Subject: Inspection quadcopter with stabilised camera and air sampler

We supply site inspection equipment to a large builder of chemical plants. They want a sealed quadcopter that films pipe racks and stacks, finds hot spots and measures the air in the same flight. We expect 20,000 a year.

It must hover for 0.78 h (47 minutes) with the sampler on, and our energy budget allows 190 W for that. Take-off mass may not pass 2,300 g. The sampler reads dust and four gases and comes off with one screwdriver, so that other accessories of up to 240 g can take its place. They draw 5 V from a USB-C socket.

The camera has to look straight down and 45° up, keep the horizon level while the aircraft banks 40°, and lag its heading by 40°. It needs wide, medium and long daylight views, a 640 x 512 thermal image and a rangefinder for 1,800 m. Pictures must stay steady in a 12 m/s wind.

Crews work in rain and dust, so we ask for IP55. Ready to carry, with the sampler on and the camera safe from knocks, the aircraft must fit a case space of 470 x 430 x 240 mm. The battery is changed by hand, without tools. Between flights the aircraft may also stand on our existing dock. Its two spring pins press rearward against the aircraft, 78.6 mm apart and 28 mm above the pad, and carry 12 A.

Our customer reopens the price every year and it only goes down. The mechanical parts, without cells, circuit boards and optics, should therefore cost no more than EUR 140 per aircraft, with tooling spread over two years. Repairs under warranty are ours to pay, so our workshop must be able to replace a broken arm without scrapping the body.

Please send us your proposal with the weak points named.

## Design

**What the flight asks for**

1. **Loads.** I design for 2,045 g: 1,850 g of aircraft with battery, 170 g of sampler and 25 g of camera cover. Hover takes 2.045 x 9.81 / 4 = 5.0 N a rotor. I size each rotor for 13.2 N, 2.6 times that, for gusts and climbs.

2. **Rotors as large as the case allows.** The blades sweep 330 mm, which leaves about 11 mm in plan between neighbouring discs. Ideal hover power is 4 x 5.0^1.5 / √(2 x 1.2 x 0.0855) = 99 W, so 190 W allows an overall efficiency of 52%. Rotors of 280 mm would need 117 W ideal, or 225 W from the battery, and land after 36 minutes with a tenth of the charge kept. Fixed blades of 330 mm would not fit the case, so each blade folds inward over its arm.

3. **Direct-drive motors.** At 65% rotor efficiency, full thrust takes 163 W at 6,300 rpm, or 0.247 N m. The motor peaks at 0.25 N m, so full thrust is for bursts. Hover needs about 0.09 N m against 0.12 N m rated. Each motor leans 4° about its arm: 5.0 N x sin 4° x 0.25 m adds 0.087 N m of yaw, about as much as the rotor's own drag torque.

4. **Energy.** Six pouch cells in series give 22.14 V x 6.77 Ah = 150 Wh, enough for 0.79 h at 190 W if drained. An empty pack drops the aircraft, so the controller lands it with a tenth of the charge left, after 150 x 0.9 / 190 = 0.71 h.

**Camera at the nose, not under the belly**

5. **Place.** Under the belly, the body would block the upward view. The head also needs a free ball 73.6 mm across, which would push a 215 mm tall aircraft past 240 mm. At the nose it sees up and down. The aircraft stands 5.5° nose up, which lifts the tilt axis 14 mm and leaves about 9 mm under the head as it turns.

6. **Three equal motors.** Pan, roll and tilt use the same 23.6 mm direct drive, so one set of turned parts serves all three. A 12 m/s side wind on the head asks about 86 Pa x 0.0025 m² x 1.1 x 0.015 m = 0.004 N m of pan, against 0.015 N m rated. A fork holds the head on both sides. Its right bearing floats on the pin, so the two sides do not fight over width.

7. **Soft mount.** The gimbal, about 0.22 kg, hangs from a plate on four silicone bulbs. At 3.5 N/mm in all it floats at 20 Hz. The rotors turn at about 65 Hz in hover, so about a tenth of their shake passes.

8. **Cast cranks.** Pan arm, fork and head halves are die-cast A380. Milling such thin channels from solid 20,000 times a year would work against the cost aim. Only seats and holes are machined.

**Keeping rain out without a battery door**

9. **A wet battery bay.** A sealed door would depend on a long gasket that crews handle at every change. Instead the pack is closed by itself and slides into a tunnel that rain may enter. The tunnel's walls part it from the electronics, and a foam ring seals the plug. Two rocker latches release the pack by hand.

10. **Seams.** Top and belly covers close on EPDM gaskets, moulded 1.1 mm thick and squeezed to 0.8 mm.

11. **Heat.** A finned sink is the lid of a wet duct in the belly, with a blower inside. The 6 W processor touches it through a pad: 6 x 0.0011 / (6 x 0.000225) = 5 K. An aluminium saddle over the tunnel leads the motor bridges' heat to the flanks. Each flank also has a vent, closed by a waterproof membrane. Mesh would shed rain but not a jet: 12.5 l/min from a 6.3 mm nozzle strike at 6.7 m/s and press with 1,000 x 6.7² / 2 = 22 kPa. The membrane is specified to hold back 60 kPa.

**Arms that can be replaced**

12. **Moulded tubes.** Carbon tubes with bonded ends would be lighter, but need four cut tubes and eight joints. I mould each arm in PA6-GF30 as two shells and weld them into a closed tube that also forms the motor pod and hides the leads.

13. **Roots.** A front arm slides on a tongue of the frame and is held by three screws; a fourth clamps its two shells together. An aluminium spar joins the flanks, so the two arms' moments, 13.2 N x 0.154 m = 2.0 N m each, meet mostly through it and less through the 1.6 mm walls. A rear arm is held by two M3 screws 19 mm apart; the outer one pulls with 13.2 x 176.5 / 19 = 123 N.

**Sampler, dock and wiring**

14. **Sampler.** It stands on top of the body, ahead of the antenna tower. A fan draws air through the front grille, past a dust sensor and four gas cells, and out at the back. It hooks on two studs and is held by two screws. Its USB-C plug passes down through its floor into the aircraft's socket.

15. **Dock contacts.** Two bronze angles lie in the front of the chin. Their section is 4 x 0.61 mm, so 12 A gives 4.9 A/mm².

16. **Cables.** Motor leads run inside the arms. Gimbal wires pass through hollow spindles of 3.4 mm bore and covered channels. None shows outside.

**Making**

- Frame, belly cover, arms, hubs and blades: injection moulded PA6-GF30. Slides form side openings, and the arm holes in the frame are drilled in a jig that lines up the motors.
- Top cover and camera cover: PC-ABS. Battery case, lid and tunnel: flame-retardant PC-ABS. Fins, lenses and pod caps: PC. Sampler shells: ASA.
- Spar, heat sink and gimbal structure: die-cast A380.
- Motor bases and bells: turned 6061. Blade pins: cold-headed.
- Flat plates, heat saddle and contacts: stamped.
- Bought: windings, magnets, bearings, cells, cameras, sensors, fans and screws.

**Assembly and service**

1. Fit bay wall, contacts, spar, tunnel and heat saddle to the frame.
2. Build each motor into its arm, lay the leads, weld the lower shell and screw the arm on.
3. Fit the boards and solder the leads.
4. Build the gimbal from the head outward and hang it on its bulbs.
5. Close the belly, then the top.
6. Add propellers, sampler, battery and camera cover.

To replace an arm, the workshop takes out the battery, takes off the sampler and both covers, unsolders the arm's leads, unplugs its antenna under the battery deck and undoes its screws. A front arm also needs a new grommet, as the old one is bonded to the frame.

**Check against the brief**

- *0.78 h at 190 W:* missed. With a tenth of the charge kept, the aircraft lands after 0.71 h, or 43 minutes, by calculation; that too has to be tested. The 190 W will probably be missed too: rotors take 99 / 0.65 = 152 W, and gimbal, cameras, processor, sensors and fans about 28 W, so motors and controllers would have to reach 152 / 162 = 94%, more than such small ones usually do. More efficient rotors and motors are needed. The full 0.78 h needs 190 x 0.78 / 0.9 = 165 Wh, so larger cells in a larger pack and tunnel, within 2,300 g and the case space, and an overall efficiency above 52% to carry their weight on 190 W. Whether both can be had is still open.
- *2,300 g:* met by estimate, 2,045 g with sampler and cover.
- *240 g accessory:* met by estimate, 2,090 g at take-off. Hover time then falls to about 41 minutes.
- *Sampler:* dust and four gases covered. Two screws release it.
- *USB-C, 5 V:* met. The socket lies under the sampler, so other plugs reach it only with the sampler off.
- *Camera angles:* met, with tilt 140° down and 113° up, roll ±52° and both free up to 45° of pan. Past about 48° of pan with 10° of roll, the fork meets the chin, so the controller holds pan within 45°. Looking 45° up, the wide view also takes in parts of the front rotors; I still have to ask you whether cropped pictures will do.
- *Views and range:* views met by the ratings of the bought modules. The rangefinder's 1,800 m leaves nothing for loss in its windows; measured there, it may have to give way to a stronger one.
- *Steady in 12 m/s:* to be tested. The gimbal motors may give only half their rated torque, which would still cover the 0.004 N m.
- *IP55:* to be tested for the aircraft. Missed for the sampler, whose open louvres and outlets would let a water jet in. It needs drained baffles behind both. As their bends also catch coarse dust, its air flow and dust readings then have to be measured, and the jet test made. The membranes in the flank vents pass less air than mesh, so the motor board needs a heat test with them.
- *Case space:* met, about 416 x 378 x 215 mm with blades folded. The camera cover, 1.2 mm thick with ribs 0.3 mm from the head, needs a drop test, and foam if knocks get through.
- *Battery by hand:* met without tools, but not yet for life. Each release strains a latch's 1 mm web by 0.5 x 0.096 / 2.8 = 1.7%, much for PC-ABS in daily use. The web must be longer and cycle-tested, as a lost pack drops the aircraft.
- *Dock:* position met; heating at 12 A to be tested.
- *Arm replacement:* met for a broken tube, but with both covers off and some soldering. Missed in a hard crash: the front tongue's section modulus is 22.4 x 4.3² / 6 = 69 mm³, the tube's about 400, so the frame breaks first. The tongue must become a separate part.
- *EUR 140:* not costed. Parts, and tooling over 40,000 aircraft, have to be priced before release. Moulded arms, cast cranks and the shared gimbal motor serve it.
- *Weak spot:* the front arm's root, a tongue of the frame. If it breaks, the aircraft drops on people. I estimate that a 3 mm thick tongue would reach its lasting limit of 60 MPa at 11.6 N, above hover but below the 13.2 N of a burst. It is therefore 4.3 mm thick, with (4.3 / 3)² = 2.05 times the section modulus. As the limit is an estimate, that leaves room for error: 2.05 x 11.6 = 23.8 N, 1.8 times full thrust. The sum still has to take in the notches at the screw holes and damp, warm PA6. Fatigue tests of tongue, flank and spar together must prove the margin, and cut samples must show that the tongue, filled through a 1.6 mm wall, has no voids. The rear arm's inserts, the blades' necks and their pins need tests at full thrust.

The larger cells with their pack and tunnel, the more efficient rotors and motors, the sampler's baffles, the separate tongue and the longer latch webs are not in the model that follows. All are owed to the brief, and I will not release it without them.

design.py (build123d, millimetres) builds the pieces and their assembly, and ends with product, the parts list, where each made piece names the folder of its shop programs. Its other words: bodies: what moves as one, the first standing still; joins: how the copies of a body hold; joints: a tree, each at 0 in the pose drawn; after: joints that move first; holds_by: the pair that keeps a setting, or hand, or load; stops: copies that meet at the end of a range; order: each copy with the way it comes from, and how far; show: about six seconds of the product at work; comes_out: pulls right out; bends: pressed aside as the other moves; limbs: a latch, tab or flap that bends as part of its piece; yearly: how many are made in a year; spec: the ratings, loads, sizes and flows of such a product; drives: what moves each axis; tools: tool points with their payload; balances: it walks, flies, swims or balances; harnesses: wires and cables with their ends, holds and runs, cut to length. Part 1 of 5:

FILE: design.py
"""Sealed inspection quadcopter with a three-axis nose gimbal and an air sampler, parked: blades folded, transport cover on."""
from functools import cache
from math import atan2, cos, degrees, hypot, pi, radians, sin, tan

from build123d import *


# ---- Stance. The nose points to -y. Fuselage sizes are measured from the belly seam, which is pitched nose up.
PITCH = 5.5
SEAM_HEIGHT = 13.4
FRONT_MOTOR = (191.5, -170.8, 184)
REAR_MOTOR = (171.5, 170.8, 148)
FRONT_SWEEP, REAR_SWEEP = -34, 43.5  # of the left arms, from +x
CANT = 4  # of each motor about its arm
DRAFT = 1
SHUT_OFF = 3  # lean of a window whose mould halves shut on each other
COVE, RIB_COVE = 0.8, 0.5  # inside radius between moulded walls, and at the root of a rib or boss
GAP = 0.1  # bond line, and play between mouldings

# ---- Screws: (pilot or tap drill, clearance hole, boss)
SCREW_16, SCREW_2, SCREW_25 = (1.3, 1.8, 3.6), (1.6, 2.2, 4.2), (2, 2.8, 5.2)
HEAD_ROOM = 4.6  # well for the head of a 2 mm screw
COUNTERBORE_16 = 3.9  # DIN 974, for an M1.6 pan head

# ---- Frame. Outlines are corners (u, v, radius).
WALL = 1.6
FLANK = [(44.1, -3, 0), (43.7, 11, 5), (37.4, 25, 10), (38.6, 95, 0)]  # x, z
NOSE_Y, CHIN_Y, STERN_Y, TAIL_Y = -168, -99, 60.6, 68
PLAN = [(19, NOSE_Y, 8), (36.5, -157.5, 7), (46, -118, 0), (46, TAIL_Y, 0)]  # x, y at the top seam
TOP_SEAM = [(-200, 68), (-122, 68), (-98, 72), (-74, 72), (-50, 61.5), (26, 71.5), (60, 76), (110, 76)]  # y, z
BELLY_SEAM = [(-200, 0), (38, 0), (61, 11), (110, 11)]
BAY_EDGE = [(-175, 58, 0), (-147, 58, 0), (-130, 50.5, 10), (-111, 47, 12), (-102.5, 36, 20), (CHIN_Y, 20, 40)]  # y, z
STERN_EDGE = [(61.2, 11, 0), (65.4, 26.5, 0), (61, 29.5, 1), (61, 45, 2), (63.5, 48, 1), (100, 48, 0)]  # notch for the battery latch
SEAL, SEAL_FREE = 0.8, 1.1  # gaskets as squeezed and as moulded
DECK_Z = 26  # top of the battery deck
CEILING_Z = 59.2  # of the gimbal bay; like the sill, it leaves the gimbal over 2 to sway
SILL_Z = 2.7
BAY_R, BAY_HALF, BAY_WALL = 52, 35.4, 1.3
SILL_R, SILL_HALF = 52.7, 34.4  # the bay's window is smallest at the sill, and leans open from there
JAMB_Y = -95.7  # rear edge of the window's sides, at the deck
BROW_Y = -103.2  # the bay wall's brow laps the ceiling's edge
BAY_GATE = (53, 4)  # z and size of a flat on the bay wall's back, where its sprue is cut
BAY_SCREW, BAY_EAR = (-107, 55), 5  # y, z
GRIP_FLOOR = (33.5, -43, 10, 20.8, 22.2)  # x, y from and to, z from and to
GRIP_MOUTH = (45, -60, 36, 11.4, 34)
VENT = [(-43.5, 66, 0), (-40, 57.5, 1), (17, 65.3, 5), (30, 75, 0)]  # y, z
VENT_BARS, VENT_END, VENT_RAIL = (-22, -3), 28, 1.4  # the rail carries the top gasket over the vent
CARD_Y, CARD_Z, CARD_SLOT, CARD_TAB = -21, 8.2, (13, 3), (41, 17.6)  # microSD slot in the right flank; reach and width of the core board's tab
FLANK_EYES, FLANK_EYE_Z = (-40, 22), 8
EYE_D = 11
NOSE_EYE, NOSE_EYE_TURN = (27.5, -162.9, 68.3), 31
TAIL_EYE = (24, TAIL_Y, 76.3)
EYE_NECK, EYE_DEPTH = 7, 9
EYE_SEAL_D = 8.6
CONTACT_X, CONTACT_W, CONTACT_H, CONTACT_T, CONTACT_TAB, CONTACT_BEND = 39.3, 4, 10, 0.61, 8, 1.25  # charging contacts in the chin pillars
TONGUE = [(37, -96.4, 0), (46, -96.1, 2), (57.2, -87.2, 2.5), (54.8, -82.6, 2), (46.2, -75.8, 2), (37, -74, 0)]  # x, y: carries the front arm
TONGUE_Z = (57.7, 62)  # between the heads of the spar's screws
SPAR_Y, SPAR_T, SPAR_Z, SPAR_SCREWS, SPAR_END = -90, 5, (52.9, 59.6, 71.2), (55.4, 64.3), 3.6  # z of its feet, underside and top; z of the screws
ARM_WINDOW = (-86.9, -78.6, 62.6, 68.2)  # y and z from and to, for the front arm's wires
ARM_BORES = [(-1, 3.1), (3.75, 0.7)]  # in its grommet, place and size: the loom's bore, and the notch that the coax is laid in
BELLY_SCREWS = [(37.5, -56), (37.5, -9), (30, 46)]  # x, y
FEED_POST, FEED_D = (14, 52), 3.8  # carries the gate's vestige, away from gaskets and the outside
COVER_SCREWS = [(22, -143), (22, -106)]
COVER_BOSS_Z = 72
WAIST_SCREW, WAIST_Z = (28.8, -36), 74.3  # holds the middle of the top cover down on the tunnel
STUB_SCREW, STUB_SCREW_Z = (49, 42), 71
STUB_DOWEL, STUB_DOWEL_D, STUB_DOWEL_Z = (51, 49), 2.2, 58.5  # blind; it locates the frame in the drill jig
DECK_WAYS = [(15, 33, -87, -78), (31.8, 35.7, 22, 32)]  # x and y from and to: cable ways
# Rear stubs: front, top, rear and bottom point of the section at the foot and at the knee.
STUB_FOOT = ((24, -12, 67), (24, 40, 80), (24, 66, 76), (24, 45, 28))
STUB_BLEND = 7
STUB_RELIEF = [(46, 64, 0), (56, 66, 0), (55, 70.4, 0), (46.4, 65.7, 0)]  # x, y: lets the core out where the rear wall leans in
STUB_KNEE = ((44, 31, 73), (42, 50, 80.5), (44, 64, 76), (44, 53, 48))

# ---- Top cover. Crown rows: y, height of the shoulder, half width of the top, height of the top.
TOP_WALL = 1.4
CROWN = [(-172, 70, 27, 74.5), (-160, 72, 29, 79.5), (-146, 71.5, 27, 81), (-122, 70.5, 24, 84.5), (-98, 74, 23, 86.5), (-76, 73.5, 22, 87),
         (-48, 64.5, 23, 87), (-10, 68.5, 23, 86.5), (26, 73.5, 23, 85), (50, 77, 26, 83.5), (72, 78.5, 29, 83)]
TOWER_Y, TOWER_D, TOWER_TOP = 35.5, 33, 114
MOUNTS, MOUNT_Z = [(13, -98), (13, 8.6)], 87.6  # accessory inserts: two for studs, two for screws
INSERT_D, INSERT_L = 3.5, 4
PORT_Y, PORT = -86, (12, 6.4, 7)  # USB-C accessory socket
BEACON_Y, BEACON_D = 59.5, 7

# ---- Belly cover
KEEL = [(CHIN_Y - 0.3, 15, 0), (CHIN_Y + 0.2, -5.5, 2), (-93, -14.5, 3), (-62, -14.5, 20), (49, -2.8, 2), (58, -4.6, 2.5), (61, -1.5, 2.5), (61.4, 15, 0)]  # y, z
FRONT_FOOT = (-98.6, -61, -96, -71)  # y from and to at the root, then at the sole
REAR_FOOT = (-2, 50, 20, 42)
FOOT_X = (35.4, 43.2)
GRILLE_SLOTS, GRILLE_PITCH, GRILLE_SLOT, GRILLE_Z = 13, 4.6, 3.2, (-12.4, -7.2)
BELLY_WALL = 1.5
DUCT_HALF, DUCT_END, DUCT_Z, DUCT_WALL = 32.4, 8, -1.6, 1.4  # the wet side, under the heat sink
INLET_Y, OUTLET_Y = -95.6, 0
FILTER_T, DUCT_FILTER, VENT_FILTER = 0.5, (60, 6.4), (70, 8)
SINK_T, SINK_SCREWS = 1.5, [(26.8, -87), (26.8, -50), (26.8, -10)]
FINS, FIN_PITCH, FIN_SPAN = 10, 4.6, (-54, -8)
BLOWER, BLOWER_Y, BLOWER_HOLES = (30, 7), -72, [(-12, -12), (12, -12)]
BLOWER_PAD, BLOWER_WAY, BLOWER_GROMMET, BAFFLE_Y = 2, (-22, -70), (5, 1.3), -58.6
RANGER, RANGER_Y = (44, 13, 7), 26

# ---- Battery and its tunnel
TUNNEL_HALF, TUNNEL_WALL, TUNNEL_TOP = 32, 1.4, 69.9
TUNNEL_SPAN = (-74.8, 54)  # y of the front, and of the sides' end beside the latches
CATCH_Y, CATCH_X, CATCH_SLOT = 41, 30.7, 4.5  # the hooks' faces and tips; the slots in the tunnel that they drop into
STERN_SEAL, STERN_SEAL_W = (32.8, 40.4, 58.2, 48.3), 2.4  # y, z, y, z of its steps
BATTERY_HALF, BATTERY_WALL = 30, 1.1
BATTERY_SPAN, BATTERY_Z = (-71.4, 68), (26.2, 54, 68.1)  # z of the bottom, the seam and the top
LATCH_X, LATCH_Z, LATCH_WEB, LATCH_SWING = (32.8, 34.2), (30, 39.8), 58, 5.5
LATCH_WEB_T, LATCH_PAD = 1, (30.8, 64.2, 65.4)  # x, y from and to of the pad that stops a pinched tail at 8 degrees
RAIL_X = 22  # the pack slides on two rails of the deck
CELL, CELLS, CELL_Y = (56, 122, 6), 6, -60  # pouch cell, y of its front
SWELL_PAD, SWELL_PAD_X = (16, 100, 4), 14  # foam over the stack, which may grow by a tenth
PACK_VENT, MEMBRANE = (10, 35, 3), (8, 0.3)  # x, z and bore of the gas vent; its patch
TAB_X, TAB, TAB_SLOT = 18, (6, 0.3, 3.8), (7, 1)  # width, thickness and folded length of a tab; its slot in the board
BMS, BMS_Y, BMS_Z = (54, 38, 1.2), -62.6, 46.5
COUPLER, COUPLER_Z = (22, 7.8), 58  # blade connector: width, height
COUPLER_FLANGE, BLADE_L, BLADE_PITCH = 1.2, 4.6, 3
COUPLER_SEAL = (2.2, 2.2, 1.6)  # its foam gasket: width, thickness as cut and as squeezed
OVERTRAVEL = 0.5  # the pack can be pushed so far past its place, to let the hooks drop in
BUTTON_D, BUTTON_Z = 8, 46

# ---- Boards: x and y from and to, thickness
MOTOR_BOARD, MOTOR_BOARD_Z, MOTOR_BOARD_SCREWS = (-25, 25, -72, 14, 1.6), 74.3, [(9, -68), (9, 10)]
BRIDGE_X, BRIDGE_Y = (13.6, 17.9, 22.2), 12  # each motor's three half-bridges, and how far they stand from the board's end
SPREADER_T, SPREADER_BEND, SPREADER_SPAN = 0.76, 1.5, (-64.6, 16)
SPREADER_X, SPREADER_Z = 31.8, (72.1, 54, 29)  # its shoulder; z of its top, knee and hem
SPREADER_WINDOW = (3, 5)  # round each waist post: half width, and depth down the shoulder
BRIDGE_PAD = (13, 5, 1.5)
GNSS_BOARD, GNSS_BOARD_Z, GNSS_BOARD_SCREWS = (-18, 18, 19, 63, 1), 77.4, [(14.5, 22.5), (14.5, 50)]
CORE_BOARD, CORE_BOARD_Z, CORE_BOARD_SCREWS = (-28, 28, -64, 46, 1.2), 10.4, [(24, -50), (24, 42)]
SOC_Y, SOC, PAD_T, PAD_FREE = -30, (15, 1.4), 1.1, 1.5
HELIX_D, HELIX_H = 26, 33
LAMP_BOARD, LAMP_BOARD_Z = (-6, 6, -8, 8, 0.8), -16.2

# ---- Arms, each in its motor's frame: x outward from the shaft, z up from the motor's seat.
# Rows: x, y from and to, depth below and height above the parting plane, skew of the section.
ARM_WALL = 1.6
FRONT_RISE, FRONT_DROP = 29.3, 7.2  # slope of the parting plane, and its depth at the shaft
FRONT_ARM = [(-184, -21, 23, 22, 19, -0.67), (-178, -16, 17, 16, 15, -0.67), (-168, -12.8, 13.2, 12.8, 12.8, -0.65), (-154, -11.5, 11.6, 11.4, 11.6, -0.55),
             (-130, -10.8, 10.8, 10.6, 10.8, -0.35), (-70, -10, 10, 9.5, 9.7, 0), (-27, -9.6, 9.6, 9, 9.2, 0), (-15, -10.6, 10.6, 8.7, 10.4, 0), (-5, -13, 13, 8, 13, 0)]
FRONT_SCREWS = [(-169, -6.5), (-165, 4.5), (-172, 6.5)]  # through the frame's tongue
FRONT_TIE_SCREW = (-143, 2.5)
ROOT_LAND = 0.6  # the root's flare ends blunt on the flank
REAR_RISE, REAR_DROP = 22.1, 6.6
REAR_ARM = [(-149, -9.6, 9.6, 13.8, 13.2, 0), (-126, -9.2, 9.2, 12.5, 12.5, 0), (-56, -8.7, 8.7, 11.4, 11.4, 0), (-27, -8.6, 8.6, 11, 10.8, 0), (-15, -9.8, 9.8, 10.3, 10.6, 0), (-5, -12.6, 12.6, 9.6, 10.6, 0)]
TENON = (-180, 5.4, -75.5, -64, 2)  # the rear arm's root channel: x of its end, half width, z from and to, wall
WELD_LIP, WELD_SPAN, WELD_MELT = (0.5, 0.4, 1.2), (-160, -28), 0.1  # a lower shell's lip: outside and inside the wall's inner face, height; what melts off it
ROOT_SEAL, ROOT_LOOM = (2, 2.4), (0.8, 7)  # the ring between stub and rear arm, as squeezed and as moulded; where the loom passes it
ARM_DRAIN = (-145.4, 2, 1.5)  # x, y, bore
TENON_SCREWS, TENON_INSERT, TENON_PILOT, TENON_CORE = (-157.5, -176.5), (4, 5.7), 6.6, 2.9  # M3
POD_D, POD_DECK, POD_WALL = 34, 2.2, 2
POD_SEAM, POD_SEAM_SLOPE = 13, 0.2  # depth of the cap's seam at the shaft; it rises outward
POD_CAP = [(0, -17, 17, 17, 0), (3, -16, 15.8, 16.2, 0), (6.2, -13, 12.4, 13.2, 0.15), (8.4, -9.5, 8.8, 11, 0.5), (9.6, -7, 5, 8.6, 0.6)]  # depth, x from and to, half width, fullness
CAP_WALL = 1.3
CAP_DRAIN = (-5.5, 2)  # x and bore, at the inboard edge of the cap's floor
POD_SCREW_Z, POD_SCREW_X = -5.6, 15.9
LAMP = (9.6, 3.6, 16)  # x, length, width of the lamp window
LENS_PIP, LENS_PIP_D = (LAMP[0], 6, -15.4), 1.4  # top and size of the pip inside the lens that takes its gate
LEAD_X, LEAD_HOLE, LEAD_D = -11.4, 5.5, 3  # where the motor's leads come through the pod
FRONT_FIN = (-92, 17, 13, -44, -33)  # x, length at foot and top, z of foot and top
REAR_FIN = (-78.5, 12, 7.5, -24, -14.5)
FIN_T, FIN_WALL = (8, 6), 1
AERIAL = (4, 1, 15)

# ---- Flight motor, from its seat up
MOTOR_D, MOTOR_H = 32, 21.5
BASE_H = 4
BASE_GROOVES, BELL_GROOVES, GROOVE_W, GROOVE_DEPTH = (0.8, 2.4), (18.4, 20), 0.7, 1.2
BELL_Z, BELL_BORE, BELL_ROOF = 4.6, 30.4, 17.6
BELL_VENT = 4.5  # cooling holes
PILOT_D, PILOT_H = 12, 1.5
TUBE_D, TUBE_TOP = 11.5, 16.5
MOTOR_BEARING, BEARING_STEP = (4, 9, 4), 0.4  # 684
MOTOR_PCD = 19
STATOR_D, STATOR_Z = 26, (5.4, 16.4)
AIR_GAP = 0.25
CLIP_GROOVE, CLIP_T, SHIM_T = 3.2, 0.6, 0.2  # DIN 6799 3.2
PRESS, BEARING_PRESS, SLIP, EDGE = 0.03, 0.01, 0.02, 0.3

# ---- Propeller, 330 across with a pitch of 163. Blade rows: distance from the pivot, leading edge ahead of the pivot line, its height, chord, thickness.
PROP_PITCH = 163
PIVOT_R, PIVOT_D, PIVOT_HEAD, PIVOT_KEY = 10.5, 4.8, 7, 2
PIVOT_GRIP, PIVOT_TOP, PIVOT_THREAD = 7.6, 8.8, (0.55, 3.9)  # z of the head; depth of the thread from and to
HUB_W, HUB_H, HUB_LUG = 10.6, 8, 1.5
ROOT_D, ROOT_H, ROOT_RIM, THRUST_T = 10, 4, 0.3, 0.5  # a rim on each face of the root keeps its washer
WASHER, WAVE = (8, 5), (0.15, 0.8)  # diameters; the wave washer's strip and free height
BLADE = [(2.8, 3.6, 0, 7.2, 3.2), (11, 4.4, 0.3, 9, 3.1), (24, 7, 1.6, 16, 2.8), (42, 9.5, 2, 26, 2.6), (62, 10, 2.2, 27, 2.3), (95, 8.5, 2.4, 22, 1.9),
         (126, 6, 1, 16.5, 1.6), (143, 1.5, -3.5, 12, 1.4), (154, -5, -8.5, 5, 1.3)]
BLADE_LAND = 0.6  # blunt edges
# Parked: where the hub's cross line points, from its arm, and how far each of its two blades stands outward of that line.
PARKED = [(174, 3, 0), (161, 0.5, 0.5), (180, 0.5, 0.5), (180, 0.5, 0.5)]
SPIN = (-1, 1, 1, -1)  # 1 is anticlockwise from above

# ---- Gimbal
TILT_Y, TILT_Z = -151, 17
CRANK_REACH, CRANK_LENGTH = 34.5, 40  # pan arm and fork: from the hub's axis to the motor's seat, and from the hub's face to the motor's axis
CRANK_W, CRANK_T, CRANK_WALL, CRANK_LID, CRANK_CORNER = 18.4, 6, 1.3, 1.2, 9
DRIVE_D, DRIVE_H, ROTOR_D = 24, 9.5, 23.6
PAN_Y = TILT_Y + CRANK_LENGTH + DRIVE_H - CRANK_REACH
HEAD_SWEEP = 36.8  # radius kept free round the crossing of roll and tilt, 1 more than the head's corners
HUB_GRIP, HUB_POST = 2, 6.8  # of a crank's hub: under the heads of its screws, and across their posts
LAP_D, LAP_W, LAP_LEAD = 21.2, 15.4, 8  # a crank cover's tongue under the rotor: the circle it ends on, its width, and its lead-in in degrees
DRIVE_PCD, DRIVE_FLOOR, DRIVE_ROOF = 15, 2.8, 7.1
DRIVE_BASE_D, ROTOR_RIM = 21.5, 1.7  # the rotor's skirt laps the base and sheds rain
BASE_PILOT, ROTOR_PILOT = (10.5, 0.7), (8, 0.8)
GIMBAL_RANGES = [(-65, 65), (-52, 52), (-140, 113)]  # pan, roll and tilt, from stop to stop
LUG_AT, LUG_SPAN, LUG_Z, LUG_CUTTER = 35, 18, 0.3, 3.175  # a lug of the skirt, left between the ends of a milled arc
STOP_PIN, STOP_Z, STOP_LEAD = (1, 4), 1, 12.8  # two pins in the base; the lug meets one when it is so many degrees from it
DRIVE_BEARING = (5, 9, 3)  # MR95
DRIVE_TUBE_D, DRIVE_TUBE_TOP = 10.8, 6.7
DRIVE_STATOR_D, DRIVE_STATOR_Z, ROTOR_BORE = 18.5, (3.4, 6.2), 22
SPINDLE_BORE, SPINDLE_FLARE, ENCODER = 3.4, 0.4, (6.8, 1.5)
SPINDLE_HOLE = 7.5
WIRE_GRIP, WIRE_GRIP_X, LOOM_D = (8, 3), 19, 1.5  # width and length of the grip in each crank
WINDING_Y, WINDING_HOLE = -8.7, 2.2  # where a stator's leads come out
DRIVER_D, DRIVER_TAIL, DRIVER_T, DRIVER_LIFT = 20.6, (14, 22), 0.8, 1.7  # driver board, and its distance from the motor
PLATE_T, PLATE_Z = 1.21, TILT_Z + CRANK_LENGTH + DRIVE_H
BOOT_FOLD, BOOT_SQUEEZE, BOOT_WALL, BOOT_BARB = 3, 0.2, 0.5, 0.7  # the bellows round the pan motor
PAN_HOLE, PAN_HOLE_Y, PAN_SLOT = 31.4, PAN_Y - 1.4, 5.1  # the gimbal rises ahead of its place, then slides back over the sill
DAMPERS, DAMPER_D, DAMPER_NECK, DAMPER_LIP, DAMPER_WALL = [(13, -158), (21, -120)], 10.6, 5, 8, 0.8
PLATE_STOPS, SWAY = [(0, -161), (10.5, -116.5), (-10.5, -116.5)], 2  # ribs under and over the plate, and its travel to them
HEAD_HALF, HEAD_WALL = 25, 1.5
HEAD_TUB = [(-13, 24.7, 27.5, 10), (13, 23.8, 26.6, 10), (24.5, 20.5, 19, 8)]  # y from the tilt axis, half width, half height, corner
BEZEL_RIM = (HEAD_TUB[0][0] - PLATE_T, *HEAD_TUB[0][1:])
HEAD_FACE = (-20.5, 22, 21.8, 7)
HEAD_SCREW, HEAD_BOARD_SCREWS = (18.6, 21.2), [(-17.6, 1.2), (17.6, 0)]  # x, z
HEAD_BOARD, HEAD_BOARD_Y, VIDEO_LAND = (42, 42, 1), 14, (-1.5, 8.5)
IMAGE_CHIP_AT, IMAGE_CHIP = (-3, 2), (11, 1.8)  # x, z; side and height, on the back of the camera board
HEAD_THREAD, REAM_STOCK = 4.2, 0.6
HEAD_SEAL = (1, 1.55, 1.35)  # width and free height of the head's gasket, and the width of its room
IDLER_BORE, IDLER_H, IDLER_SPIGOT, IDLER_FLOAT = 19, 7, 2, 0.5
# Optical modules: x, z, barrel, window, width and height of the body, z of each lens on it
OPTICS = {"Long camera": (-12, 10.8, 17, 17, 15, 15, [0]), "Medium camera": (12.8, 10.3, 13, 13, 16, 16, [0]), "Wide camera": (13, -10.3, 13, 13, 16, 16, [0]),
          "Thermal camera": (-12.4, -9.6, 14, 13, 17.3, 17.3, [0]), "Rangefinder": (0.6, -9.6, 7.5, 7.5, 8.2, 20, [5, -5]), "Infrared lamp": (0.8, 16.5, 6.5, 7.5, 7, 7, [0])}
GLASS_T, MODULE_H = 0.5, 9

# ---- Transport cover. Rows: y, half width, z from and to, corner radius.
GUARD_WALL = 1.2
GUARD_CUP = [(-183.6, 20.5, 8, 30, 4), (-181, 22.5, 4, 39, 5), (-172.5, 27, -7.5, 45.5, 8), (-162, 30.5, -15.5, 53, 11), (-150, 32.6, -17.6, 55, 14), (-118, 33.5, -18.6, 56, 14)]
# Rows: y, half width and z below, half width and z of the cheek, z of the top, corner radius.
GUARD_BROW = [(-172.5, 24, 60, 29, 67, 74, 4), (-169.5, 24.2, 54.5, 34, 64, 80, 9), (-160, 26, 47, 39.5, 58, 82.6, 11), (-146, 32, 40, 40.4, 52, 83.4, 11), (-117, 34, 32, 41.2, 42, 88, 11)]
GUARD_EYE, GUARD_EYE_R = (27.2, -164.5, 70), 13.8
GUARD_RIM = [(-141, -30, 0), (-136, -16, 0), (-134, -4, 0), (-137, 28, 0), (-139, 38, 0), (-130.5, 50, 0), (-123, 60, 8), (-123, 71, 8), (-134, 78, 10), (-147, 82, 0), (-149, 95, 0)]  # y, z
GUARD_RING_D, GUARD_THROAT = 35, 23.4
GUARD_JAW_X, GUARD_RIB_X, GUARD_RIB_T, GUARD_PLAY = 28, 12, 0.9, 0.3  # jaws along each keyhole; two ribs before the head's face
BROW_CATCH, BROW_Z = (-132, 0.6), (54, 59)  # y and height of a ridge on each flank; z of the two ribs in each cheek
BROW_RIB = (0.44, 0.2)  # from the flank to a rib's face and to its barb

# ---- Air sampler, from the front edge of its underside
SAMPLER_AT, SAMPLER_TILT = (0, -119, 94.2), 3
SAMPLER_WALL = 1.5
SAMPLER_L, SAMPLER_HALF, SAMPLER_H = 121, 33, 59
SAMPLER_FLOOR_HALF, SAMPLER_CHINE = 28.6, 11.5
SAMPLER_NOSE = (-27, 36.5)  # y, z of the grille's upper edge
PANEL_Y, PANEL_Z = 42.5, 45
HOOD_SLOT = (35, 104, 51.5, 3)  # y from and to, z, width
HOOD_SLOT_DEPTH, HOOD_SLOT_DRAFT, HOOD_FLANK = 0.5, 20, (32.2, 0.8)  # the flank along the groove: its x at y = 0, and the angle at which it widens
HOOD_SCREW, HOOD_SEAT_X = (21, 6), 29.6  # y, z
STUD, STUD_THREAD = (3.5, 2, 5.5), 3.5  # DIN 923 M2.5: shoulder, its length, head
KEYHOLE, EAR = 5.5, (8, 2.2, 5.4)  # the slide that hooks the feet on the studs; an ear's width, thickness and spot face
LOUVRE, LOUVRE_PITCH, LOUVRE_ROWS = (6.4, 1.4), (14, 3.1), 11
SAMPLER_BOARD, SAMPLER_BOARD_Z, SAMPLER_BOARD_SCREWS = (-26, 26, 48, 117, 1.6), 18, [(22.5, 52), (22.5, 113)]
GAS_CELLS, GAS_CELL = [(10.5, 82), (10.5, 103)], (20, 16.5)
FAN_POST, FAN_LEAD = 6.4, (-19, 22)
DUST, DUST_Y = (37, 48, 12), 76
FAN_S, FAN_T, FAN_P, FAN_BORE, FAN_Y, FAN_Z = 25, 10, 20, 22.6, 11, 16
BULKHEAD = [(FAN_Y, SAMPLER_WALL), (FAN_Y + 2.2, SAMPLER_WALL), (FAN_Y + 1.2, 70), (FAN_Y, 70)]  # y, z

# ---- Plugs and solder lands, pin by pin
PACK_VOLTS = 22.14
COUPLER_POLES = {BLADE_PITCH * (2.5 - k): net for k, net in enumerate(["VBAT", "VBAT", "PACK", "GND", "GND", "GND"])}  # by x, on both sides of the plug
CORE_LINK = ["FEED", "FEED", "GND", "GND", "M1", "M2", "M3", "M4", "LAMPS", "PACK", "USB+", "USB-"]
GNSS_LINK = ["+5V", "GND", "FIX", "RTCM", "SDA", "SCL", "BEACON"]
GIMBAL_LINK = ["+12V", "GND", "BUS"]
RANGER_LINK = ["+5V", "GND", "DEPTH+", "DEPTH-"]
USB_LINK = ["+5V", "USB-", "USB+", "GND"]
DUST_LINK = ["+5V", "GND", "DUST", "SLEEP"]
FAN_LINK = ["+5V", "FAN"]
COAX_H = 1.25  # U.FL socket
TAPE_Z = 62  # where leads are taped to the tunnel's front
COAX_SOCKETS = {**{f"{kind}{n + k}": (side * x, y) for kind, n, x, y in (("EYE", 5, 17, -42), ("EYE", 1, 24, -35), ("RF", 1, 20, -3), ("RF", 3, 20, 4), ("EYE", 3, 24, 12), ("EYE", 7, 17, 21))
                   for k, side in enumerate((1, -1))}, "VIDEO": (-11, -47)}


# ---------------------------------------------------------------- places
BODY = Pos(0, 0, SEAM_HEIGHT) * Rot(-PITCH, 0, 0)
SAMPLER = Pos(SAMPLER_AT) * Rot(-SAMPLER_TILT, 0, 0)
SIDES = (1, -1)
LOW = (Align.CENTER, Align.CENTER, Align.MIN)


def arm_place(front, side=1):
    """A motor's frame within the fuselage."""
    (x, y, z), sweep, cant = (FRONT_MOTOR, FRONT_SWEEP, -CANT) if front else (REAR_MOTOR, REAR_SWEEP, CANT)
    return BODY.inverse() * Pos(side * x, y, z) * Rot(0, 0, sweep if side > 0 else 180 - sweep) * Rot(side * cant, 0, 0)


def spot(place, *point):
    return (place * Pos(*point)).position


def way(place, *direction):
    return spot(place, *direction) - place.position


def facing(origin, z, x=None):
    return Plane(origin, x_dir=x, z_dir=z).location


# ---------------------------------------------------------------- modelling aids
def slope(angle):
    return tan(radians(angle))


def height(line, u):
    """The height of a polyline at u."""
    (a, b), (c, d) = next((p, q) for p, q in zip(line, line[1:]) if p[0] <= u <= q[0])
    return b + (d - b) * (u - a) / (c - a)


def both(half):
    """A symmetric outline from its right half."""
    return [*half, *((-u, v, r) for u, v, r in reversed(half))]


def oblong(u0, u1, v0, v1, r=0):
    return [(u0, v0, r), (u1, v0, r), (u1, v1, r), (u0, v1, r)]


def outline(corners, inset=0):
    """A wire through corners (u, v, radius), anticlockwise, moved inward by inset."""
    points, bends = [Vector(u, v) for u, v, _ in corners], []
    for k, (_, _, r) in enumerate(corners):
        a, b = (points[k] - points[k - 1]).normalized(), (points[(k + 1) % len(points)] - points[k]).normalized()
        turn = atan2(a.cross(b).Z, a.dot(b))
        inward = Vector(-a.Y - b.Y, a.X + b.X).normalized()
        corner, hand = points[k] + inward * (inset / cos(turn / 2)), 1 if turn > 0 else -1
        r = r and max(r - hand * inset, 0.3)
        leg = r * tan(abs(turn) / 2)
        bends.append((corner - a * leg, corner + inward * (hand * r * (1 / cos(turn / 2) - 1)), corner + b * leg, r))
    edges = []
    for (start, middle, end, r), following in zip(bends, bends[1:] + bends[:1]):
        if r:
            edges.append(Edge.make_three_point_arc(start, middle, end))
        edges.append(Edge.make_line(end, following[0]))
    return Wire(edges)


def prism(corners, start, end, plane=Plane.XY, inset=0, draft=0):
    """An outline drawn from start to end along the plane's normal; with draft it narrows on the way."""
    if not draft:
        return Solid.extrude(plane.offset(start) * Face(outline(corners, inset)), plane.z_dir * (end - start))
    return Solid.make_loft([plane.offset(start) * outline(corners, inset), plane.offset(end) * outline(corners, inset + abs(end - start) * slope(draft))], True)


def block(x0, x1, y0, y1, z0, z1):
    return Solid.make_box(abs(x1 - x0), abs(y1 - y0), abs(z1 - z0), Plane((min(x0, x1), min(y0, y1), min(z0, z1))))


def pin(start, direction, length, d, draft=0):
    """A round boss or core pin, d across at its start; with draft it narrows on the way."""
    plane = Plane(start, z_dir=direction)
    return Solid.make_cone(d / 2, d / 2 - length * slope(draft), length, plane) if draft else Solid.make_cylinder(d / 2, length, plane)


def post(x, y, z0, z1, d, draft=0):
    return pin((x, y, z0), (0, 0, z1 - z0), abs(z1 - z0), d, draft)


def across(y):
    """The plane of a cross-section at y, with u along x and v along z."""
    return Plane.XZ.offset(-y)


def pair(shape):
    return [shape, shape.mirror(Plane.YZ)]


def under(line, lift=0, reach=300):
    """All that lies below a line (y, z) in the side view."""
    return prism([(line[0][0], -reach, 0), (line[-1][0], -reach, 0), *((y, z + lift, 0) for y, z in reversed(line))], -reach, reach, Plane.YZ)


def meeting(part, *bodies):
    """The edges of a part along which the skins of these bodies meet."""
    skins = [Compound(body.shells()) for body in bodies]
    return ShapeList(edge for edge in part.edges() if all(skin.distance_to(edge @ 0.5) < 0.01 for skin in skins))


def level(part, z):
    """The edges of a part that lie at one height."""
    return ShapeList(edge for edge in part.edges() if all(abs((edge @ t).Z - z) < 0.01 for t in (0, 0.5, 1)))


def coved(room):
    """A room with the edge of its roof rounded."""
    return room.solid().fillet(COVE, room.faces().sort_by(Axis.Z)[-1].edges())


def flow(rows, count):
    """Rows at even steps, on curves that pass through the given ones and never overshoot them."""
    steps = [max(abs(v - u) for u, v in zip(a, b)) ** 0.6 for a, b in zip(rows, rows[1:])]
    rates = [[(v - u) / h for u, v in zip(a, b)] for a, b, h in zip(rows, rows[1:], steps)]
    slopes = [rates[0], *([2 * p * q / (p + q) if p * q > 0 else 0 for p, q in zip(a, b)] for a, b in zip(rates, rates[1:])), rates[-1]]
    out = []
    for i in range(count):
        s, k = i * sum(steps) / (count - 1), 0
        while k < len(steps) - 1 and s > steps[k]:
            s, k = s - steps[k], k + 1
        t, h = s / steps[k], steps[k]
        out.append([(1 + 2 * t) * (1 - t) ** 2 * a + t * (1 - t) ** 2 * h * p + t * t * (3 - 2 * t) * b + t * t * (t - 1) * h * q
                    for a, b, p, q in zip(rows[k], rows[k + 1], slopes[k], slopes[k + 1])])
    return out


def arch(a, b, rise, full=0, draft=0):
    """Half an oval from a to b; full runs from 0, an ellipse, to 1, nearly square."""
    middle, half = (a + b) / 2, (b - a) / 2
    low, wide = 0.628 + 0.372 * full, 0.507 + 0.45 * full
    high, foot = 1.6 - low / 2, 1 - low * rise.length * slope(draft) / half.length
    return Edge.make_bezier(*(middle + half * u + rise * v for u, v in ((-1, 0), (-foot, low), (-wide, high), (wide, high), (foot, low), (1, 0))))


def turned(profile):
    """A solid of revolution about z from corners (radius, z)."""
    with BuildPart() as part:
        with BuildSketch(Plane.XZ):
            Polygon(*profile, align=None)
        revolve(axis=Axis.Z)
    return part.part


def ring(outside, bore, z0, z1):
    return turned([(bore / 2, z0), (outside / 2, z0), (outside / 2, z1), (bore / 2, z1)])


# ---------------------------------------------------------------- outer bodies
@cache
def hull(inset=0, lean=1):
    """The fuselage's sides, nose and tail, open above and below; lean -1 gives the top cover's draft."""
    z = TOP_SEAM[0][1]
    plan = Solid.make_loft([Plane.XY.offset(h) * outline(both(PLAN), inset + lean * (z - h) * slope(DRAFT)) for h in (-2, 94)], True)
    flank = FLANK if lean > 0 else [(flank_x(z) + (z - h) * slope(DRAFT), h, 0) for h in (40, 95)]
    flank = [(flank[0][0], flank[0][1] - inset, 0), *flank[1:-1], (flank[-1][0], flank[-1][1] + inset, 0)]
    return (plan & prism(both(flank), -100, 200, Plane.XZ, inset)).solid()


def flank_x(z):
    return height([(v, u) for u, v, _ in FLANK], z)


@cache
def crown(inset=0):
    edge = FLANK[-1][0] + 1
    sections = []
    for y, shoulder, half, top in flow(CROWN, 24):
        eaves = shoulder - 4 * (top - shoulder) / (edge - half)
        sections.append(across(y) * outline(both([(edge + 4, 45, 0), (edge + 4, eaves, 0), (half, top, 9)]), inset))
    return Solid.make_loft(sections)


def parting_z(front, x):
    return x * slope(FRONT_RISE) - FRONT_DROP if front else x * slope(REAR_RISE) - REAR_DROP


@cache
def stub(inset=0):
    """The left rear arm's root, which sweeps from the fuselage into the arm's section."""
    x, y0, y1, below, above, _ = REAR_ARM[0]
    x += 0.6 * bool(inset) - ROOT_SEAL[0]
    z, place = parting_z(False, x), arm_place(False)
    mouth = [spot(place, x, *p) for p in ((y0, z), (0, z + above), (y1, z), (0, z - below))]
    sections = []
    for t in (0, 0.25, 0.5, 0.75, 1):
        fore, top, aft, bottom = (Vector(a) * (1 - t) ** 2 + Vector(b) * (2 * t * (1 - t)) + c * t * t for a, b, c in zip(STUB_FOOT, STUB_KNEE, mouth))
        along, middle = (aft - fore).normalized(), (fore + aft) / 2
        up = (Vector(0, 0, 1 - t) + way(place, 0, 0, 1) * t).normalized()
        fore, aft = fore + along * (inset * (1 + 1.7 * (1 - t) ** 1.5)), aft - along * inset
        sections.append(Wire([arch(fore, aft, up * ((top - middle).dot(up) - inset), 0.1 + 0.4 * (1 - t), 2),
                              arch(aft, fore, up * ((bottom - middle).dot(up) + inset * (1.5 - 0.4 * t)), 0.1 + 0.5 * (1 - t), 2)]))
    return Solid.make_loft(sections)


@cache
def haunches():
    """The hull with both stubs blended into it."""
    with BuildPart() as part:
        add([hull(), stub()])
        fillet(meeting(part, hull(), stub()), STUB_BLEND)
        split(bisect_by=Plane.YZ)
        mirror(about=Plane.YZ)
    return part.part


@cache
def limb(front, half, inset=0):
    """The upper (1) or lower (-1) half of an arm; with inset, the room inside it."""
    rows = flow(FRONT_ARM if front else REAR_ARM, 20 if front else 12)
    sections = []
    for k, (x, y0, y1, below, above, skew) in enumerate(rows):
        a, b = rows[max(k - 1, 0)], rows[min(k + 1, len(rows) - 1)]
        rate = [(v - u) / (b[0] - a[0]) for u, v in zip(a, b)]
        climb = slope(FRONT_RISE if front else REAR_RISE) + (rate[4] if half > 0 else -rate[3])
        y0, y1 = y0 + inset * hypot(1 + skew * rate[1], rate[1]), y1 - inset * hypot(1 + skew * rate[2], rate[2])
        x += (-0.3 if k == 0 else 0.3 if k == len(rows) - 1 else 0) * bool(inset)
        past = 0.4 * bool(inset)
        left, right = (Vector(x + skew * y, y, parting_z(front, x + skew * y) - half * past) for y in (y0, y1))
        rise = (above if half > 0 else below) + past - inset * hypot(1, climb)
        sections.append(Wire([arch(left, right, Vector(0, 0, half * rise), (0.25 if half > 0 else 0.45) if front else 0.1, 2), Edge.make_line(right, left)]))
    return Solid.make_loft(sections)


@cache
def bowl(inset=0):
    """The underside of a motor pod."""
    sections, deepest = [], POD_CAP[-1][0]
    for depth, x0, x1, half, full in flow(POD_CAP, 7):
        share = depth / deepest
        side, lift = inset * (1 + 0.6 * share - 0.9 * share * share), inset * share + 0.2 * bool(inset) * (1 - share)
        a, b = (Vector(x, 0, lift - POD_SEAM - depth + POD_SEAM_SLOPE * x * (1 - share)) for x in (x0 + side, x1 - side))
        sections.append(Wire([arch(a, b, Vector(0, half - side, 0), full), arch(b, a, Vector(0, side - half, 0), full)]))
    return Solid.make_loft(sections)


def pod_seam(lift=0):
    return Plane((0, 0, lift - POD_SEAM), x_dir=(0, 1, 0), z_dir=(-POD_SEAM_SLOPE, 0, 1))


def pod_ring():
    return post(0, 0, 0, -25, POD_D - 2 * POD_SEAM * slope(1.5), -1.5).split(pod_seam())


def beside_flank(gap=0):
    """The fuselage's side of the left flank, in the front arm's frame."""
    (x0, z0, _), (x1, z1, _) = FLANK[-2:]
    return arm_place(True).inverse() * prism([(0, z0, 0), (x0 + gap, z0, 0), (x1 + gap, z1, 0), (0, z1, 0)], 20, 140, Plane.XZ)


@cache
def tub(inset=0, cove=0):
    """The belly cover's body with its four feet; with cove, the room inside it."""
    sides = prism(both([(41.6, -30, 0), (FLANK[0][0] - 0.2, -1, 20), (FLANK[0][0] + 0.2, 20, 0)]), -100, 200, Plane.XZ, inset)
    keel = prism([(y, z + inset * (z > 10) * 2, r and max(r, inset + cove + 0.2)) for y, z, r in KEEL], -60, 60, Plane.YZ, inset)
    x0, x1 = FOOT_X[0] + 0.9, FOOT_X[1] - 1.4
    with BuildPart() as body:
        add(sides & keel)
        if cove:
            fillet(meeting(body, sides, keel).filter_by_position(Axis.Z, -20, KEEL[0][1]), cove)
        for (a, b, c, d), root in ((FRONT_FOOT, -6), (REAR_FOOT, -0.8)):
            sole = Plane((0, 0, inset - SEAM_HEIGHT / cos(radians(PITCH))), x_dir=(1, 0, 0), z_dir=(0, -slope(PITCH), 1))
            foot = Solid.make_loft([Plane.XY.offset(root + inset) * outline(oblong(*FOOT_X, a, b, 2), inset), sole * outline(oblong(x0, x1, c, d, 2), inset)], True)
            if cove:
                foot &= sole.location * prism([(x0 + inset, 0, cove), (x1 - inset, 0, cove), (x1 + 4, 24, 0), (x0 - 4, 24, 0)], -70, 110, Plane.XZ)
            add(pair(foot))
    return body.part


@cache
def guard_halves(inset=0):
    """The transport cover's cup over the camera head, and its brow over the nose."""
    def stations(rows):
        """The wall's thickness turns from along y at the front to across it further back."""
        return flow([(y + inset * along, inset * sideways, *sizes) for (y, *sizes), along, sideways in zip(rows, (1, 0.8, 0.7, 0.5, 0.3, 0.3), (0.4, 0.8, 0.9, 1, 1, 1))], 14)
    cup = Solid.make_loft([across(y) * outline(oblong(-half, half, z0, z1, r), side) for y, side, half, z0, z1, r in stations(GUARD_CUP)])
    brow = Solid.make_loft([across(y) * outline(both([(chin, z0, 2), (cheek, z1, 0.9 * r), (cheek - 0.5, z2, r)]), side) for y, side, chin, z0, cheek, z1, z2, r in stations(GUARD_BROW)])
    return cup, brow


@cache
def guard(inset=0, cove=0):
    """The transport cover's body: cup, brow, and a dome over each fisheye; with cove, the room inside it."""
    (cup, brow), r = guard_halves(inset), GUARD_EYE_R - inset
    if cove:
        cup = cup.fillet(cove, cup.faces().sort_by(Axis.Y)[0].edges())
    with BuildPart() as dome:
        with BuildSketch(Plane.XZ):
            with BuildLine():
                arc = CenterArc((0, 0), r, 3, 87)
                Polyline(arc @ 1, (0, -43 - inset), (r + (43 + inset) * slope(3), -43 - inset), arc @ 0)
            make_face()
        revolve(axis=Axis.Z)
    return cup.fuse(brow, *pair(facing(GUARD_EYE, (0, -1, 0), (-1, 0, -1)) * dome.part.solid()))


def grille_plane(depth=0):
    """The sampler's slanted front: u along x, v up the slope, the normal outward."""
    y, z = SAMPLER_NOSE
    return Plane((0, 0, 0), x_dir=(1, 0, 0), z_dir=(0, -z, y)).offset(-depth)


@cache
def casing(inset=0):
    """The sampler's body, drawn past both ends."""
    y, z = SAMPLER_NOSE
    rows = [(y - 4, 30.2, 27, z - 3.5), (y + 8, 31, 27.4, z + 6), (-5, 31.7, 27.7, SAMPLER_H - 5), (8, 32.1, 27.9, SAMPLER_H - 1.2), (22, 32.3, 28.05, SAMPLER_H - 0.5), (45, 32.6, 28.25, SAMPLER_H - 0.1), (80, 33, 28.6, SAMPLER_H + 0.5),
            (SAMPLER_L + 3, SAMPLER_HALF + 0.5, SAMPLER_FLOOR_HALF + 0.4, SAMPLER_H + 1.3)]
    return Solid.make_loft([across(v) * outline(both([(floor - 6 * (half - floor) / SAMPLER_CHINE, -6, 0), (half, SAMPLER_CHINE, 3), (half + 0.6, top, 9)]), inset)
                            for v, half, floor, top in flow([(v, half, floor, top - 0.3 * inset * (v < 0)) for v, half, floor, top in rows], 14)])


# ---------------------------------------------------------------- fuselage
def mirrored(points):
    return [(side * x, y) for x, y in points for side in SIDES]


def seam_eyes():
    """The nose and tail cameras, which sit in the top seam; z is the way each looks."""
    (x, y, z), turn = NOSE_EYE, radians(NOSE_EYE_TURN)
    return [*(facing((side * x, y, z), (side * sin(turn), -cos(turn), 0), (0, 0, 1)) for side in SIDES),
            *(facing((side * TAIL_EYE[0], *TAIL_EYE[1:]), (0, 1, 0), (0, 0, 1)) for side in SIDES)]


def eye_holes(d=EYE_SEAL_D):
    return [place * post(0, 0, -4, 3, d) for place in seam_eyes()]


def eye_saddle():
    """A rib on the bay's ceiling in which the left nose camera is bonded."""
    x, y, z = NOSE_EYE
    rib = Pos(x, y) * Rot(0, 0, NOSE_EYE_TURN) * prism(oblong(-4.6, 4.6, 5.2, 7.2, 0.6), z - 0.8, CEILING_Z + WALL - 0.3, draft=-DRAFT)
    return rib - seam_eyes()[0] * post(0, 0, 0, -EYE_DEPTH, EYE_NECK + GAP / 2)


@cache
def tongue(grow=0):
    """The frame's lug for the left front arm, tapered for its slide."""
    (low, high), root, tip = TONGUE_Z, TONGUE[0][0] - 1, TONGUE[0][0] + 24
    taper = (tip - root) * slope(DRAFT)
    return (prism(TONGUE, low - 1, high + 1, inset=-grow) & prism([(root, low, 0), (tip, low + taper, 0), (tip, high - taper, 0), (root, high, 0)], 50, 110, Plane.XZ)).solid()


def grip(grow=0):
    """The finger recess in the left flank; grown, the wall behind it, which runs up into the deck."""
    return Solid.make_loft([Plane.YZ.offset(x - grow) * outline([(y0 - grow / 2, z0 - grow / 2, r), (y1 + grow / 2, z0 - grow / 2, r),
                                                                 *([(y1 + 2, 40, r), (y0 - 2, 40, r)] if grow else [(y1, z1, r), (y0, z1, r)])])
                            for (x, y0, y1, z0, z1), r in ((GRIP_FLOOR, 0.6), (GRIP_MOUTH, 10))], True)


def bay(grow=0):
    """The room under the nose between the two skirts."""
    half = BAY_HALF + grow
    return prism(both([(half + (CEILING_Z + 30) * slope(DRAFT), -30, 0), (half, CEILING_Z + grow, 1.5)]), -CHIN_Y - WALL / 2, 200, Plane.XZ)


def bay_front():
    """Leans from the sill's front edge up to the ceiling's rear edge; the normal points aft."""
    return Plane((0, CHIN_Y + 0.2, SILL_Z), x_dir=(1, 0, 0), z_dir=(0, 1, slope(SHUT_OFF)))


def bay_back(grow=0):
    """The room over the sill, which the bay wall closes; under the deck it is a window."""
    knee, top = DECK_Z - WALL, CEILING_Z + WALL / 2
    lean, draft = (knee - SILL_Z) * slope(SHUT_OFF), (top - knee) * slope(DRAFT)
    r = SILL_R + grow
    cone = Pos(0, PAN_Y) * turned([(0, SILL_Z - grow), (r, SILL_Z - grow), (r + lean, knee), (r + lean + draft, top), (0, top)])
    return cone & prism(both([(SILL_HALF, SILL_Z - GAP, 0), (SILL_HALF + lean, knee, 0), (SILL_HALF + lean + draft / 2, top + GAP, 0)]), 0, 200, Plane.XZ, -grow)


def battery_mouth():
    return prism(both([(BATTERY_HALF + 0.7, 40, 0), (BATTERY_HALF + 0.25, BATTERY_Z[2] + 0.3, 1.8)]), -STERN_Y - 2, -80, Plane.XZ)


def vent():
    return (prism(VENT, 34, 46, Plane.YZ) & under(TOP_SEAM, -VENT_RAIL)).solid().cut(*(block(30, 50, y - 1, y + 1, 50, 80) for y in VENT_BARS))


def card_slot():
    width, high = CARD_SLOT
    return prism(oblong(CARD_Y - width / 2, CARD_Y + width / 2, CARD_Z - high / 2, CARD_Z + high / 2, 1), -41.5, -46, Plane.YZ)


def flank_ridge(corners, low, high):
    """An upright ridge along the left flank, from corners (distance from the flank, y from the brow's catch)."""
    return Solid.make_loft([Plane.XY.offset(z) * outline([(flank_x(z) + x, BROW_CATCH[0] + y, 0) for x, y in corners]) for z in (low, high)], True)


def plate_stops(start, end):
    return [prism(oblong(x - 2, x + 2, y - 0.5, y + 0.5), start, end, draft=-0.5) for x, y in PLATE_STOPS]

def make_frame(drilled=True):
    deck_under, floor_top = DECK_Z - WALL, CEILING_Z + WALL
    stern = prism([(STERN_Y - 1.7, 0, 0), (STERN_Y - 0.4, 0, 0), (STERN_Y, deck_under, 0), (STERN_Y - 2.1, deck_under, 0)], -50, 50, Plane.YZ)
    with BuildPart() as floors:
        add(block(-50, 50, CHIN_Y, STERN_Y, deck_under, DECK_Z))
        add(prism([(CHIN_Y - 2, -1, 0), (CHIN_Y + 1.5, -1, 0), (CHIN_Y + 2, DECK_Z, 0), (CHIN_Y - 2, DECK_Z, 0)], -50, 50, Plane.YZ))  # chin
        add(stern)
        add(post(0, PAN_Y, SILL_Z - WALL, SILL_Z, 2 * SILL_R - GAP) & block(-BAY_HALF, BAY_HALF, CHIN_Y, 0, 0, 10))  # sill
        add(pair(prism(oblong(BAY_HALF - 3, 40, BROW_Y, -94), CEILING_Z, deck_under + 0.3, draft=-0.5)))  # jambs, which take the bay wall's sealant
        add(pair(prism(oblong(BAY_HALF - 2, BAY_HALF + 1.3, CHIN_Y, JAMB_Y), deck_under + 0.3, SILL_Z - WALL, draft=1.5)))  # and run on down to the sill
        split(bisect_by=bay_front())
        add(pair(grip(WALL) & block(0, 60, -80, 60, 0, DECK_Z - 0.3)))
        add((block(-50, 50, -200, CHIN_Y, 20, floor_top) - bay()).split(bay_front(), Keep.BOTTOM))  # bay ceiling and skirts
        add(pair(block(RAIL_X - 1, RAIL_X + 1, BATTERY_SPAN[0], STERN_Y - 3, DECK_Z - 0.3, BATTERY_Z[0])))
        add(plate_stops(PLATE_Z - SWAY, floor_top - 0.3))
        add(hull(WALL / 2), mode=Mode.INTERSECT)
    with BuildPart() as root:  # inside the left stub
        seats = [spot(arm_place(False), x, 0, TENON[2] - TENON_PILOT / 2) for x in TENON_SCREWS]
        add([post(p.X, p.Y, p.Z + 5, 30, TENON_INSERT[0] + 3.6, -0.5) for p in seats])
        add(facing((seats[1].X, seats[1].Y, 0), (0, 0, 1), (seats[0].X - seats[1].X, seats[0].Y - seats[1].Y, 0)) * prism(oblong(0, 20, -0.6, 0.6), seats[0].Z + 5, 30, draft=-0.5))  # web
        add([post(p.X, p.Y, p.Z + 6, 30, TENON_CORE, 0.5) for p in seats], mode=Mode.SUBTRACT)
        add(arm_place(False) * block(-200, -140, -12, 12, TENON[2], -50), mode=Mode.SUBTRACT)
        add(post(*STUB_DOWEL, STUB_DOWEL_Z + 1.2, 30, STUB_DOWEL_D + 2.4, -DRAFT))
        add(prism([(flank_x(30) - WALL - 0.7, 30, 0), (flank_x(30) + 1.4, 30, 0), (flank_x(80), 80, 0), (flank_x(80) - WALL, 80, 0)], -12, -VENT_END, Plane.XZ) - hull(WALL))  # the flank runs on behind the vent
        add(prism(oblong(flank_x(70) - 1, 60, VENT_END - 1.3, VENT_END - 0.3), 80, 30, draft=-0.5))
        add(under(TOP_SEAM), mode=Mode.INTERSECT)
        add(post(*STUB_SCREW, STUB_SCREW_Z + WALL, 30, HEAD_ROOM + 2.2, -DRAFT))
        add(stub(WALL / 2), mode=Mode.INTERSECT)
    with BuildPart() as frame:
        add(haunches() - hull(WALL))
        add(floors.part)
        add(prism([*BAY_EDGE, (CHIN_Y + 0.3, 0, 0), (*BELLY_SEAM[1], 0), (*BELLY_SEAM[2], 0), *STERN_EDGE[1:], (100, 100, 0), (-175, 100, 0)], -90, 90, Plane.YZ), mode=Mode.INTERSECT)
        add(pair(stub(WALL) & block(34, 90, -20, 100, 30, 100)), mode=Mode.SUBTRACT)
        add(pair(prism(STUB_RELIEF, 80, 69.5, draft=0.5)), mode=Mode.SUBTRACT)
        add(under(TOP_SEAM), mode=Mode.INTERSECT)
        add(battery_mouth(), mode=Mode.SUBTRACT)
        for z, walls in ((floor_top, [hull(WALL)]), (DECK_Z, [hull(WALL)]), (deck_under, [hull(WALL), stern, *pair(grip(WALL))])):
            fillet([edge for wall in walls for edge in meeting(level(frame, z), wall) if (edge @ 0.5).Y < STERN_Y - 1], COVE)
        add(bay_back().split(bay_front()), mode=Mode.SUBTRACT)
        add(pair(root.part) + pair(tongue()) + pair(eye_saddle()))
        add(pair(flank_ridge([(-0.3, -3), (BROW_CATCH[1], -1.2), (BROW_CATCH[1], -0.6), (-0.3, 0.3)], BROW_Z[0], TOP_SEAM[0][1])))
        add([post(x, y, COVER_BOSS_Z, floor_top - 0.3, SCREW_2[2], -0.5) for x, y in mirrored(COVER_SCREWS)])
        add([post(x, y, z, deck_under + 0.3, SCREW_2[2], -0.5) & hull(WALL / 2) for screws, z in ((CORE_BOARD_SCREWS, CORE_BOARD_Z), (BELLY_SCREWS, 0)) for x, y in mirrored(screws)])
        add(post(*FEED_POST, 0, deck_under + 0.3, FEED_D, -DRAFT))
        cuts = [grip(), vent(), prism(oblong(*ARM_WINDOW, 2), 34, 42, Plane.YZ),
                post(*STUB_SCREW, STUB_SCREW_Z, 30, HEAD_ROOM, -DRAFT), post(*STUB_SCREW, 60, 80, SCREW_2[1]), post(*STUB_DOWEL, 40, STUB_DOWEL_Z, STUB_DOWEL_D),
                *(pin((34, SPAR_Y, z), (1, 0, 0), 6, SCREW_2[1]) for z in SPAR_SCREWS),
                pin((30, *BAY_SCREW), (1, 0, 0), 12, SCREW_2[1]), pin((BAY_HALF + 1.2, *BAY_SCREW), (1, 0, 0), 4, HEAD_ROOM, -20),
                prism(oblong(CONTACT_X - CONTACT_W / 2 - GAP, CONTACT_X + CONTACT_W / 2 + GAP, CHIN_Y - 2, CHIN_Y + 0.7), CONTACT_H + GAP, -1, draft=-0.5),
                block(CONTACT_X - CONTACT_W / 2 - GAP, CONTACT_X + CONTACT_W / 2 + GAP, CHIN_Y - 1, CHIN_Y + 3, -1, CONTACT_BEND + CONTACT_T),
                *(pin((38, y, FLANK_EYE_Z), (1, 0, 0), 9, EYE_NECK + GAP) for y in FLANK_EYES),
                *(pin((flank_x(FLANK_EYE_Z) - 0.6, y, FLANK_EYE_Z), (1, 0, 0), 3, EYE_D + 2 * GAP) for y in FLANK_EYES),
                *(prism(oblong(*hole, 1.2), deck_under - 1, DECK_Z + 1) for hole in DECK_WAYS),
                *(post(x, y, CEILING_Z - 1, floor_top + 1, DAMPER_NECK) for x, y in DAMPERS),
                *(post(x, y, -1, 7.5, SCREW_2[0]) for x, y in BELLY_SCREWS),
                *(post(x, y, COVER_BOSS_Z + 1, COVER_BOSS_Z - 7.5, SCREW_2[0]) for x, y in COVER_SCREWS),
                *(post(x, y, CORE_BOARD_Z - 1, CORE_BOARD_Z + 7.5, SCREW_2[0]) for x, y in CORE_BOARD_SCREWS)]
        if drilled:  # in the jig that lines up the four motors
            cuts += [arm_place(True) * post(x, y, tongue_z(x, y, 0) - 0.5, tongue_z(x, y, 1) + 0.5, SCREW_2[1]) for x, y in FRONT_SCREWS]
            pilot = turned([(0, 1), (0, -TENON_PILOT - 0.3 * TENON_INSERT[0]), (TENON_INSERT[0] / 2, -TENON_PILOT), (TENON_INSERT[0] / 2, 1)])
            cuts += [arm_place(False) * Pos(x, 0, TENON[2]) * pilot for x in TENON_SCREWS]
        add([s for cut in cuts for s in pair(cut)] + eye_holes() + [card_slot(), post(0, PAN_HOLE_Y, CEILING_Z - 1, floor_top + 1, PAN_HOLE)], mode=Mode.SUBTRACT)
    return frame.part


def tongue_z(x, y, face):
    """Where a front arm's screw at x, y meets the tongue's lower (0) or upper (1) face, in the arm's frame."""
    start, along = spot(arm_place(True), x, y, 0), way(arm_place(True), 0, 0, 1)
    normal = Vector(slope(DRAFT) * (2 * face - 1), 0, 1)
    return (Vector(TONGUE[0][0] - 1, 0, TONGUE_Z[face]) - start).dot(normal) / along.dot(normal)


def spar_threads():
    """Where each screw enters the spar, and the way it goes."""
    return [(Vector(side * (flank_x(z) - WALL), SPAR_Y, z), Vector(-side, 0, slope(DRAFT)).normalized()) for z in SPAR_SCREWS for side in SIDES]


def make_front_spar(drilled=True):
    """An I-beam from flank to flank, which carries the front arms' bending."""
    foot, low, top = SPAR_Z
    end = flank_x(low) - WALL - SPAR_END
    shape = both([(end, low, 0.6), (end, foot, 1), (flank_x(foot) - WALL, foot, 0.5), (flank_x(top) - WALL, top, 0.5)])
    with BuildPart() as spar:
        for side in SIDES:
            add(prism(shape, 0, side * SPAR_T / 2, across(SPAR_Y), draft=DRAFT))
            add(prism(oblong(4 - end, end - 4, low + 2, top - 2, 3), side * 0.8, side * SPAR_T, across(SPAR_Y), draft=-5), mode=Mode.SUBTRACT)
        if drilled:
            add([pin(start - along, along, depth + 1, d) for start, along in spar_threads() for depth, d in ((SPAR_END + 1, 2), (SPAR_END + 2, 1.6))], mode=Mode.SUBTRACT)  # M2
    return spar.part


def tower(inset=0):
    with BuildPart() as part:
        add(post(0, TOWER_Y, TOWER_TOP - inset, 79, TOWER_D - 2 * inset, -2))
        fillet(part.edges().sort_by(Axis.Z)[-1], 3 - inset)
    return part.part


@cache
def canopy(inset=0, cove=0):
    """The top cover's body, with its ears over the rear stubs and the antenna tower; with cove, the room inside it."""
    with BuildPart() as body:
        add(hull(inset, -1) & crown(inset))
        if cove:
            fillet(meeting(body, hull(inset, -1), crown(inset)).filter_by_position(Axis.Z, 55, TOWER_TOP), cove)
        add([*pair(stub(inset)), tower(inset)])
    return body.part


def cover_seats():
    return [(x, y, z) for screws, z in ((COVER_SCREWS, COVER_BOSS_Z), ([WAIST_SCREW], WAIST_Z)) for x, y in mirrored(screws)]
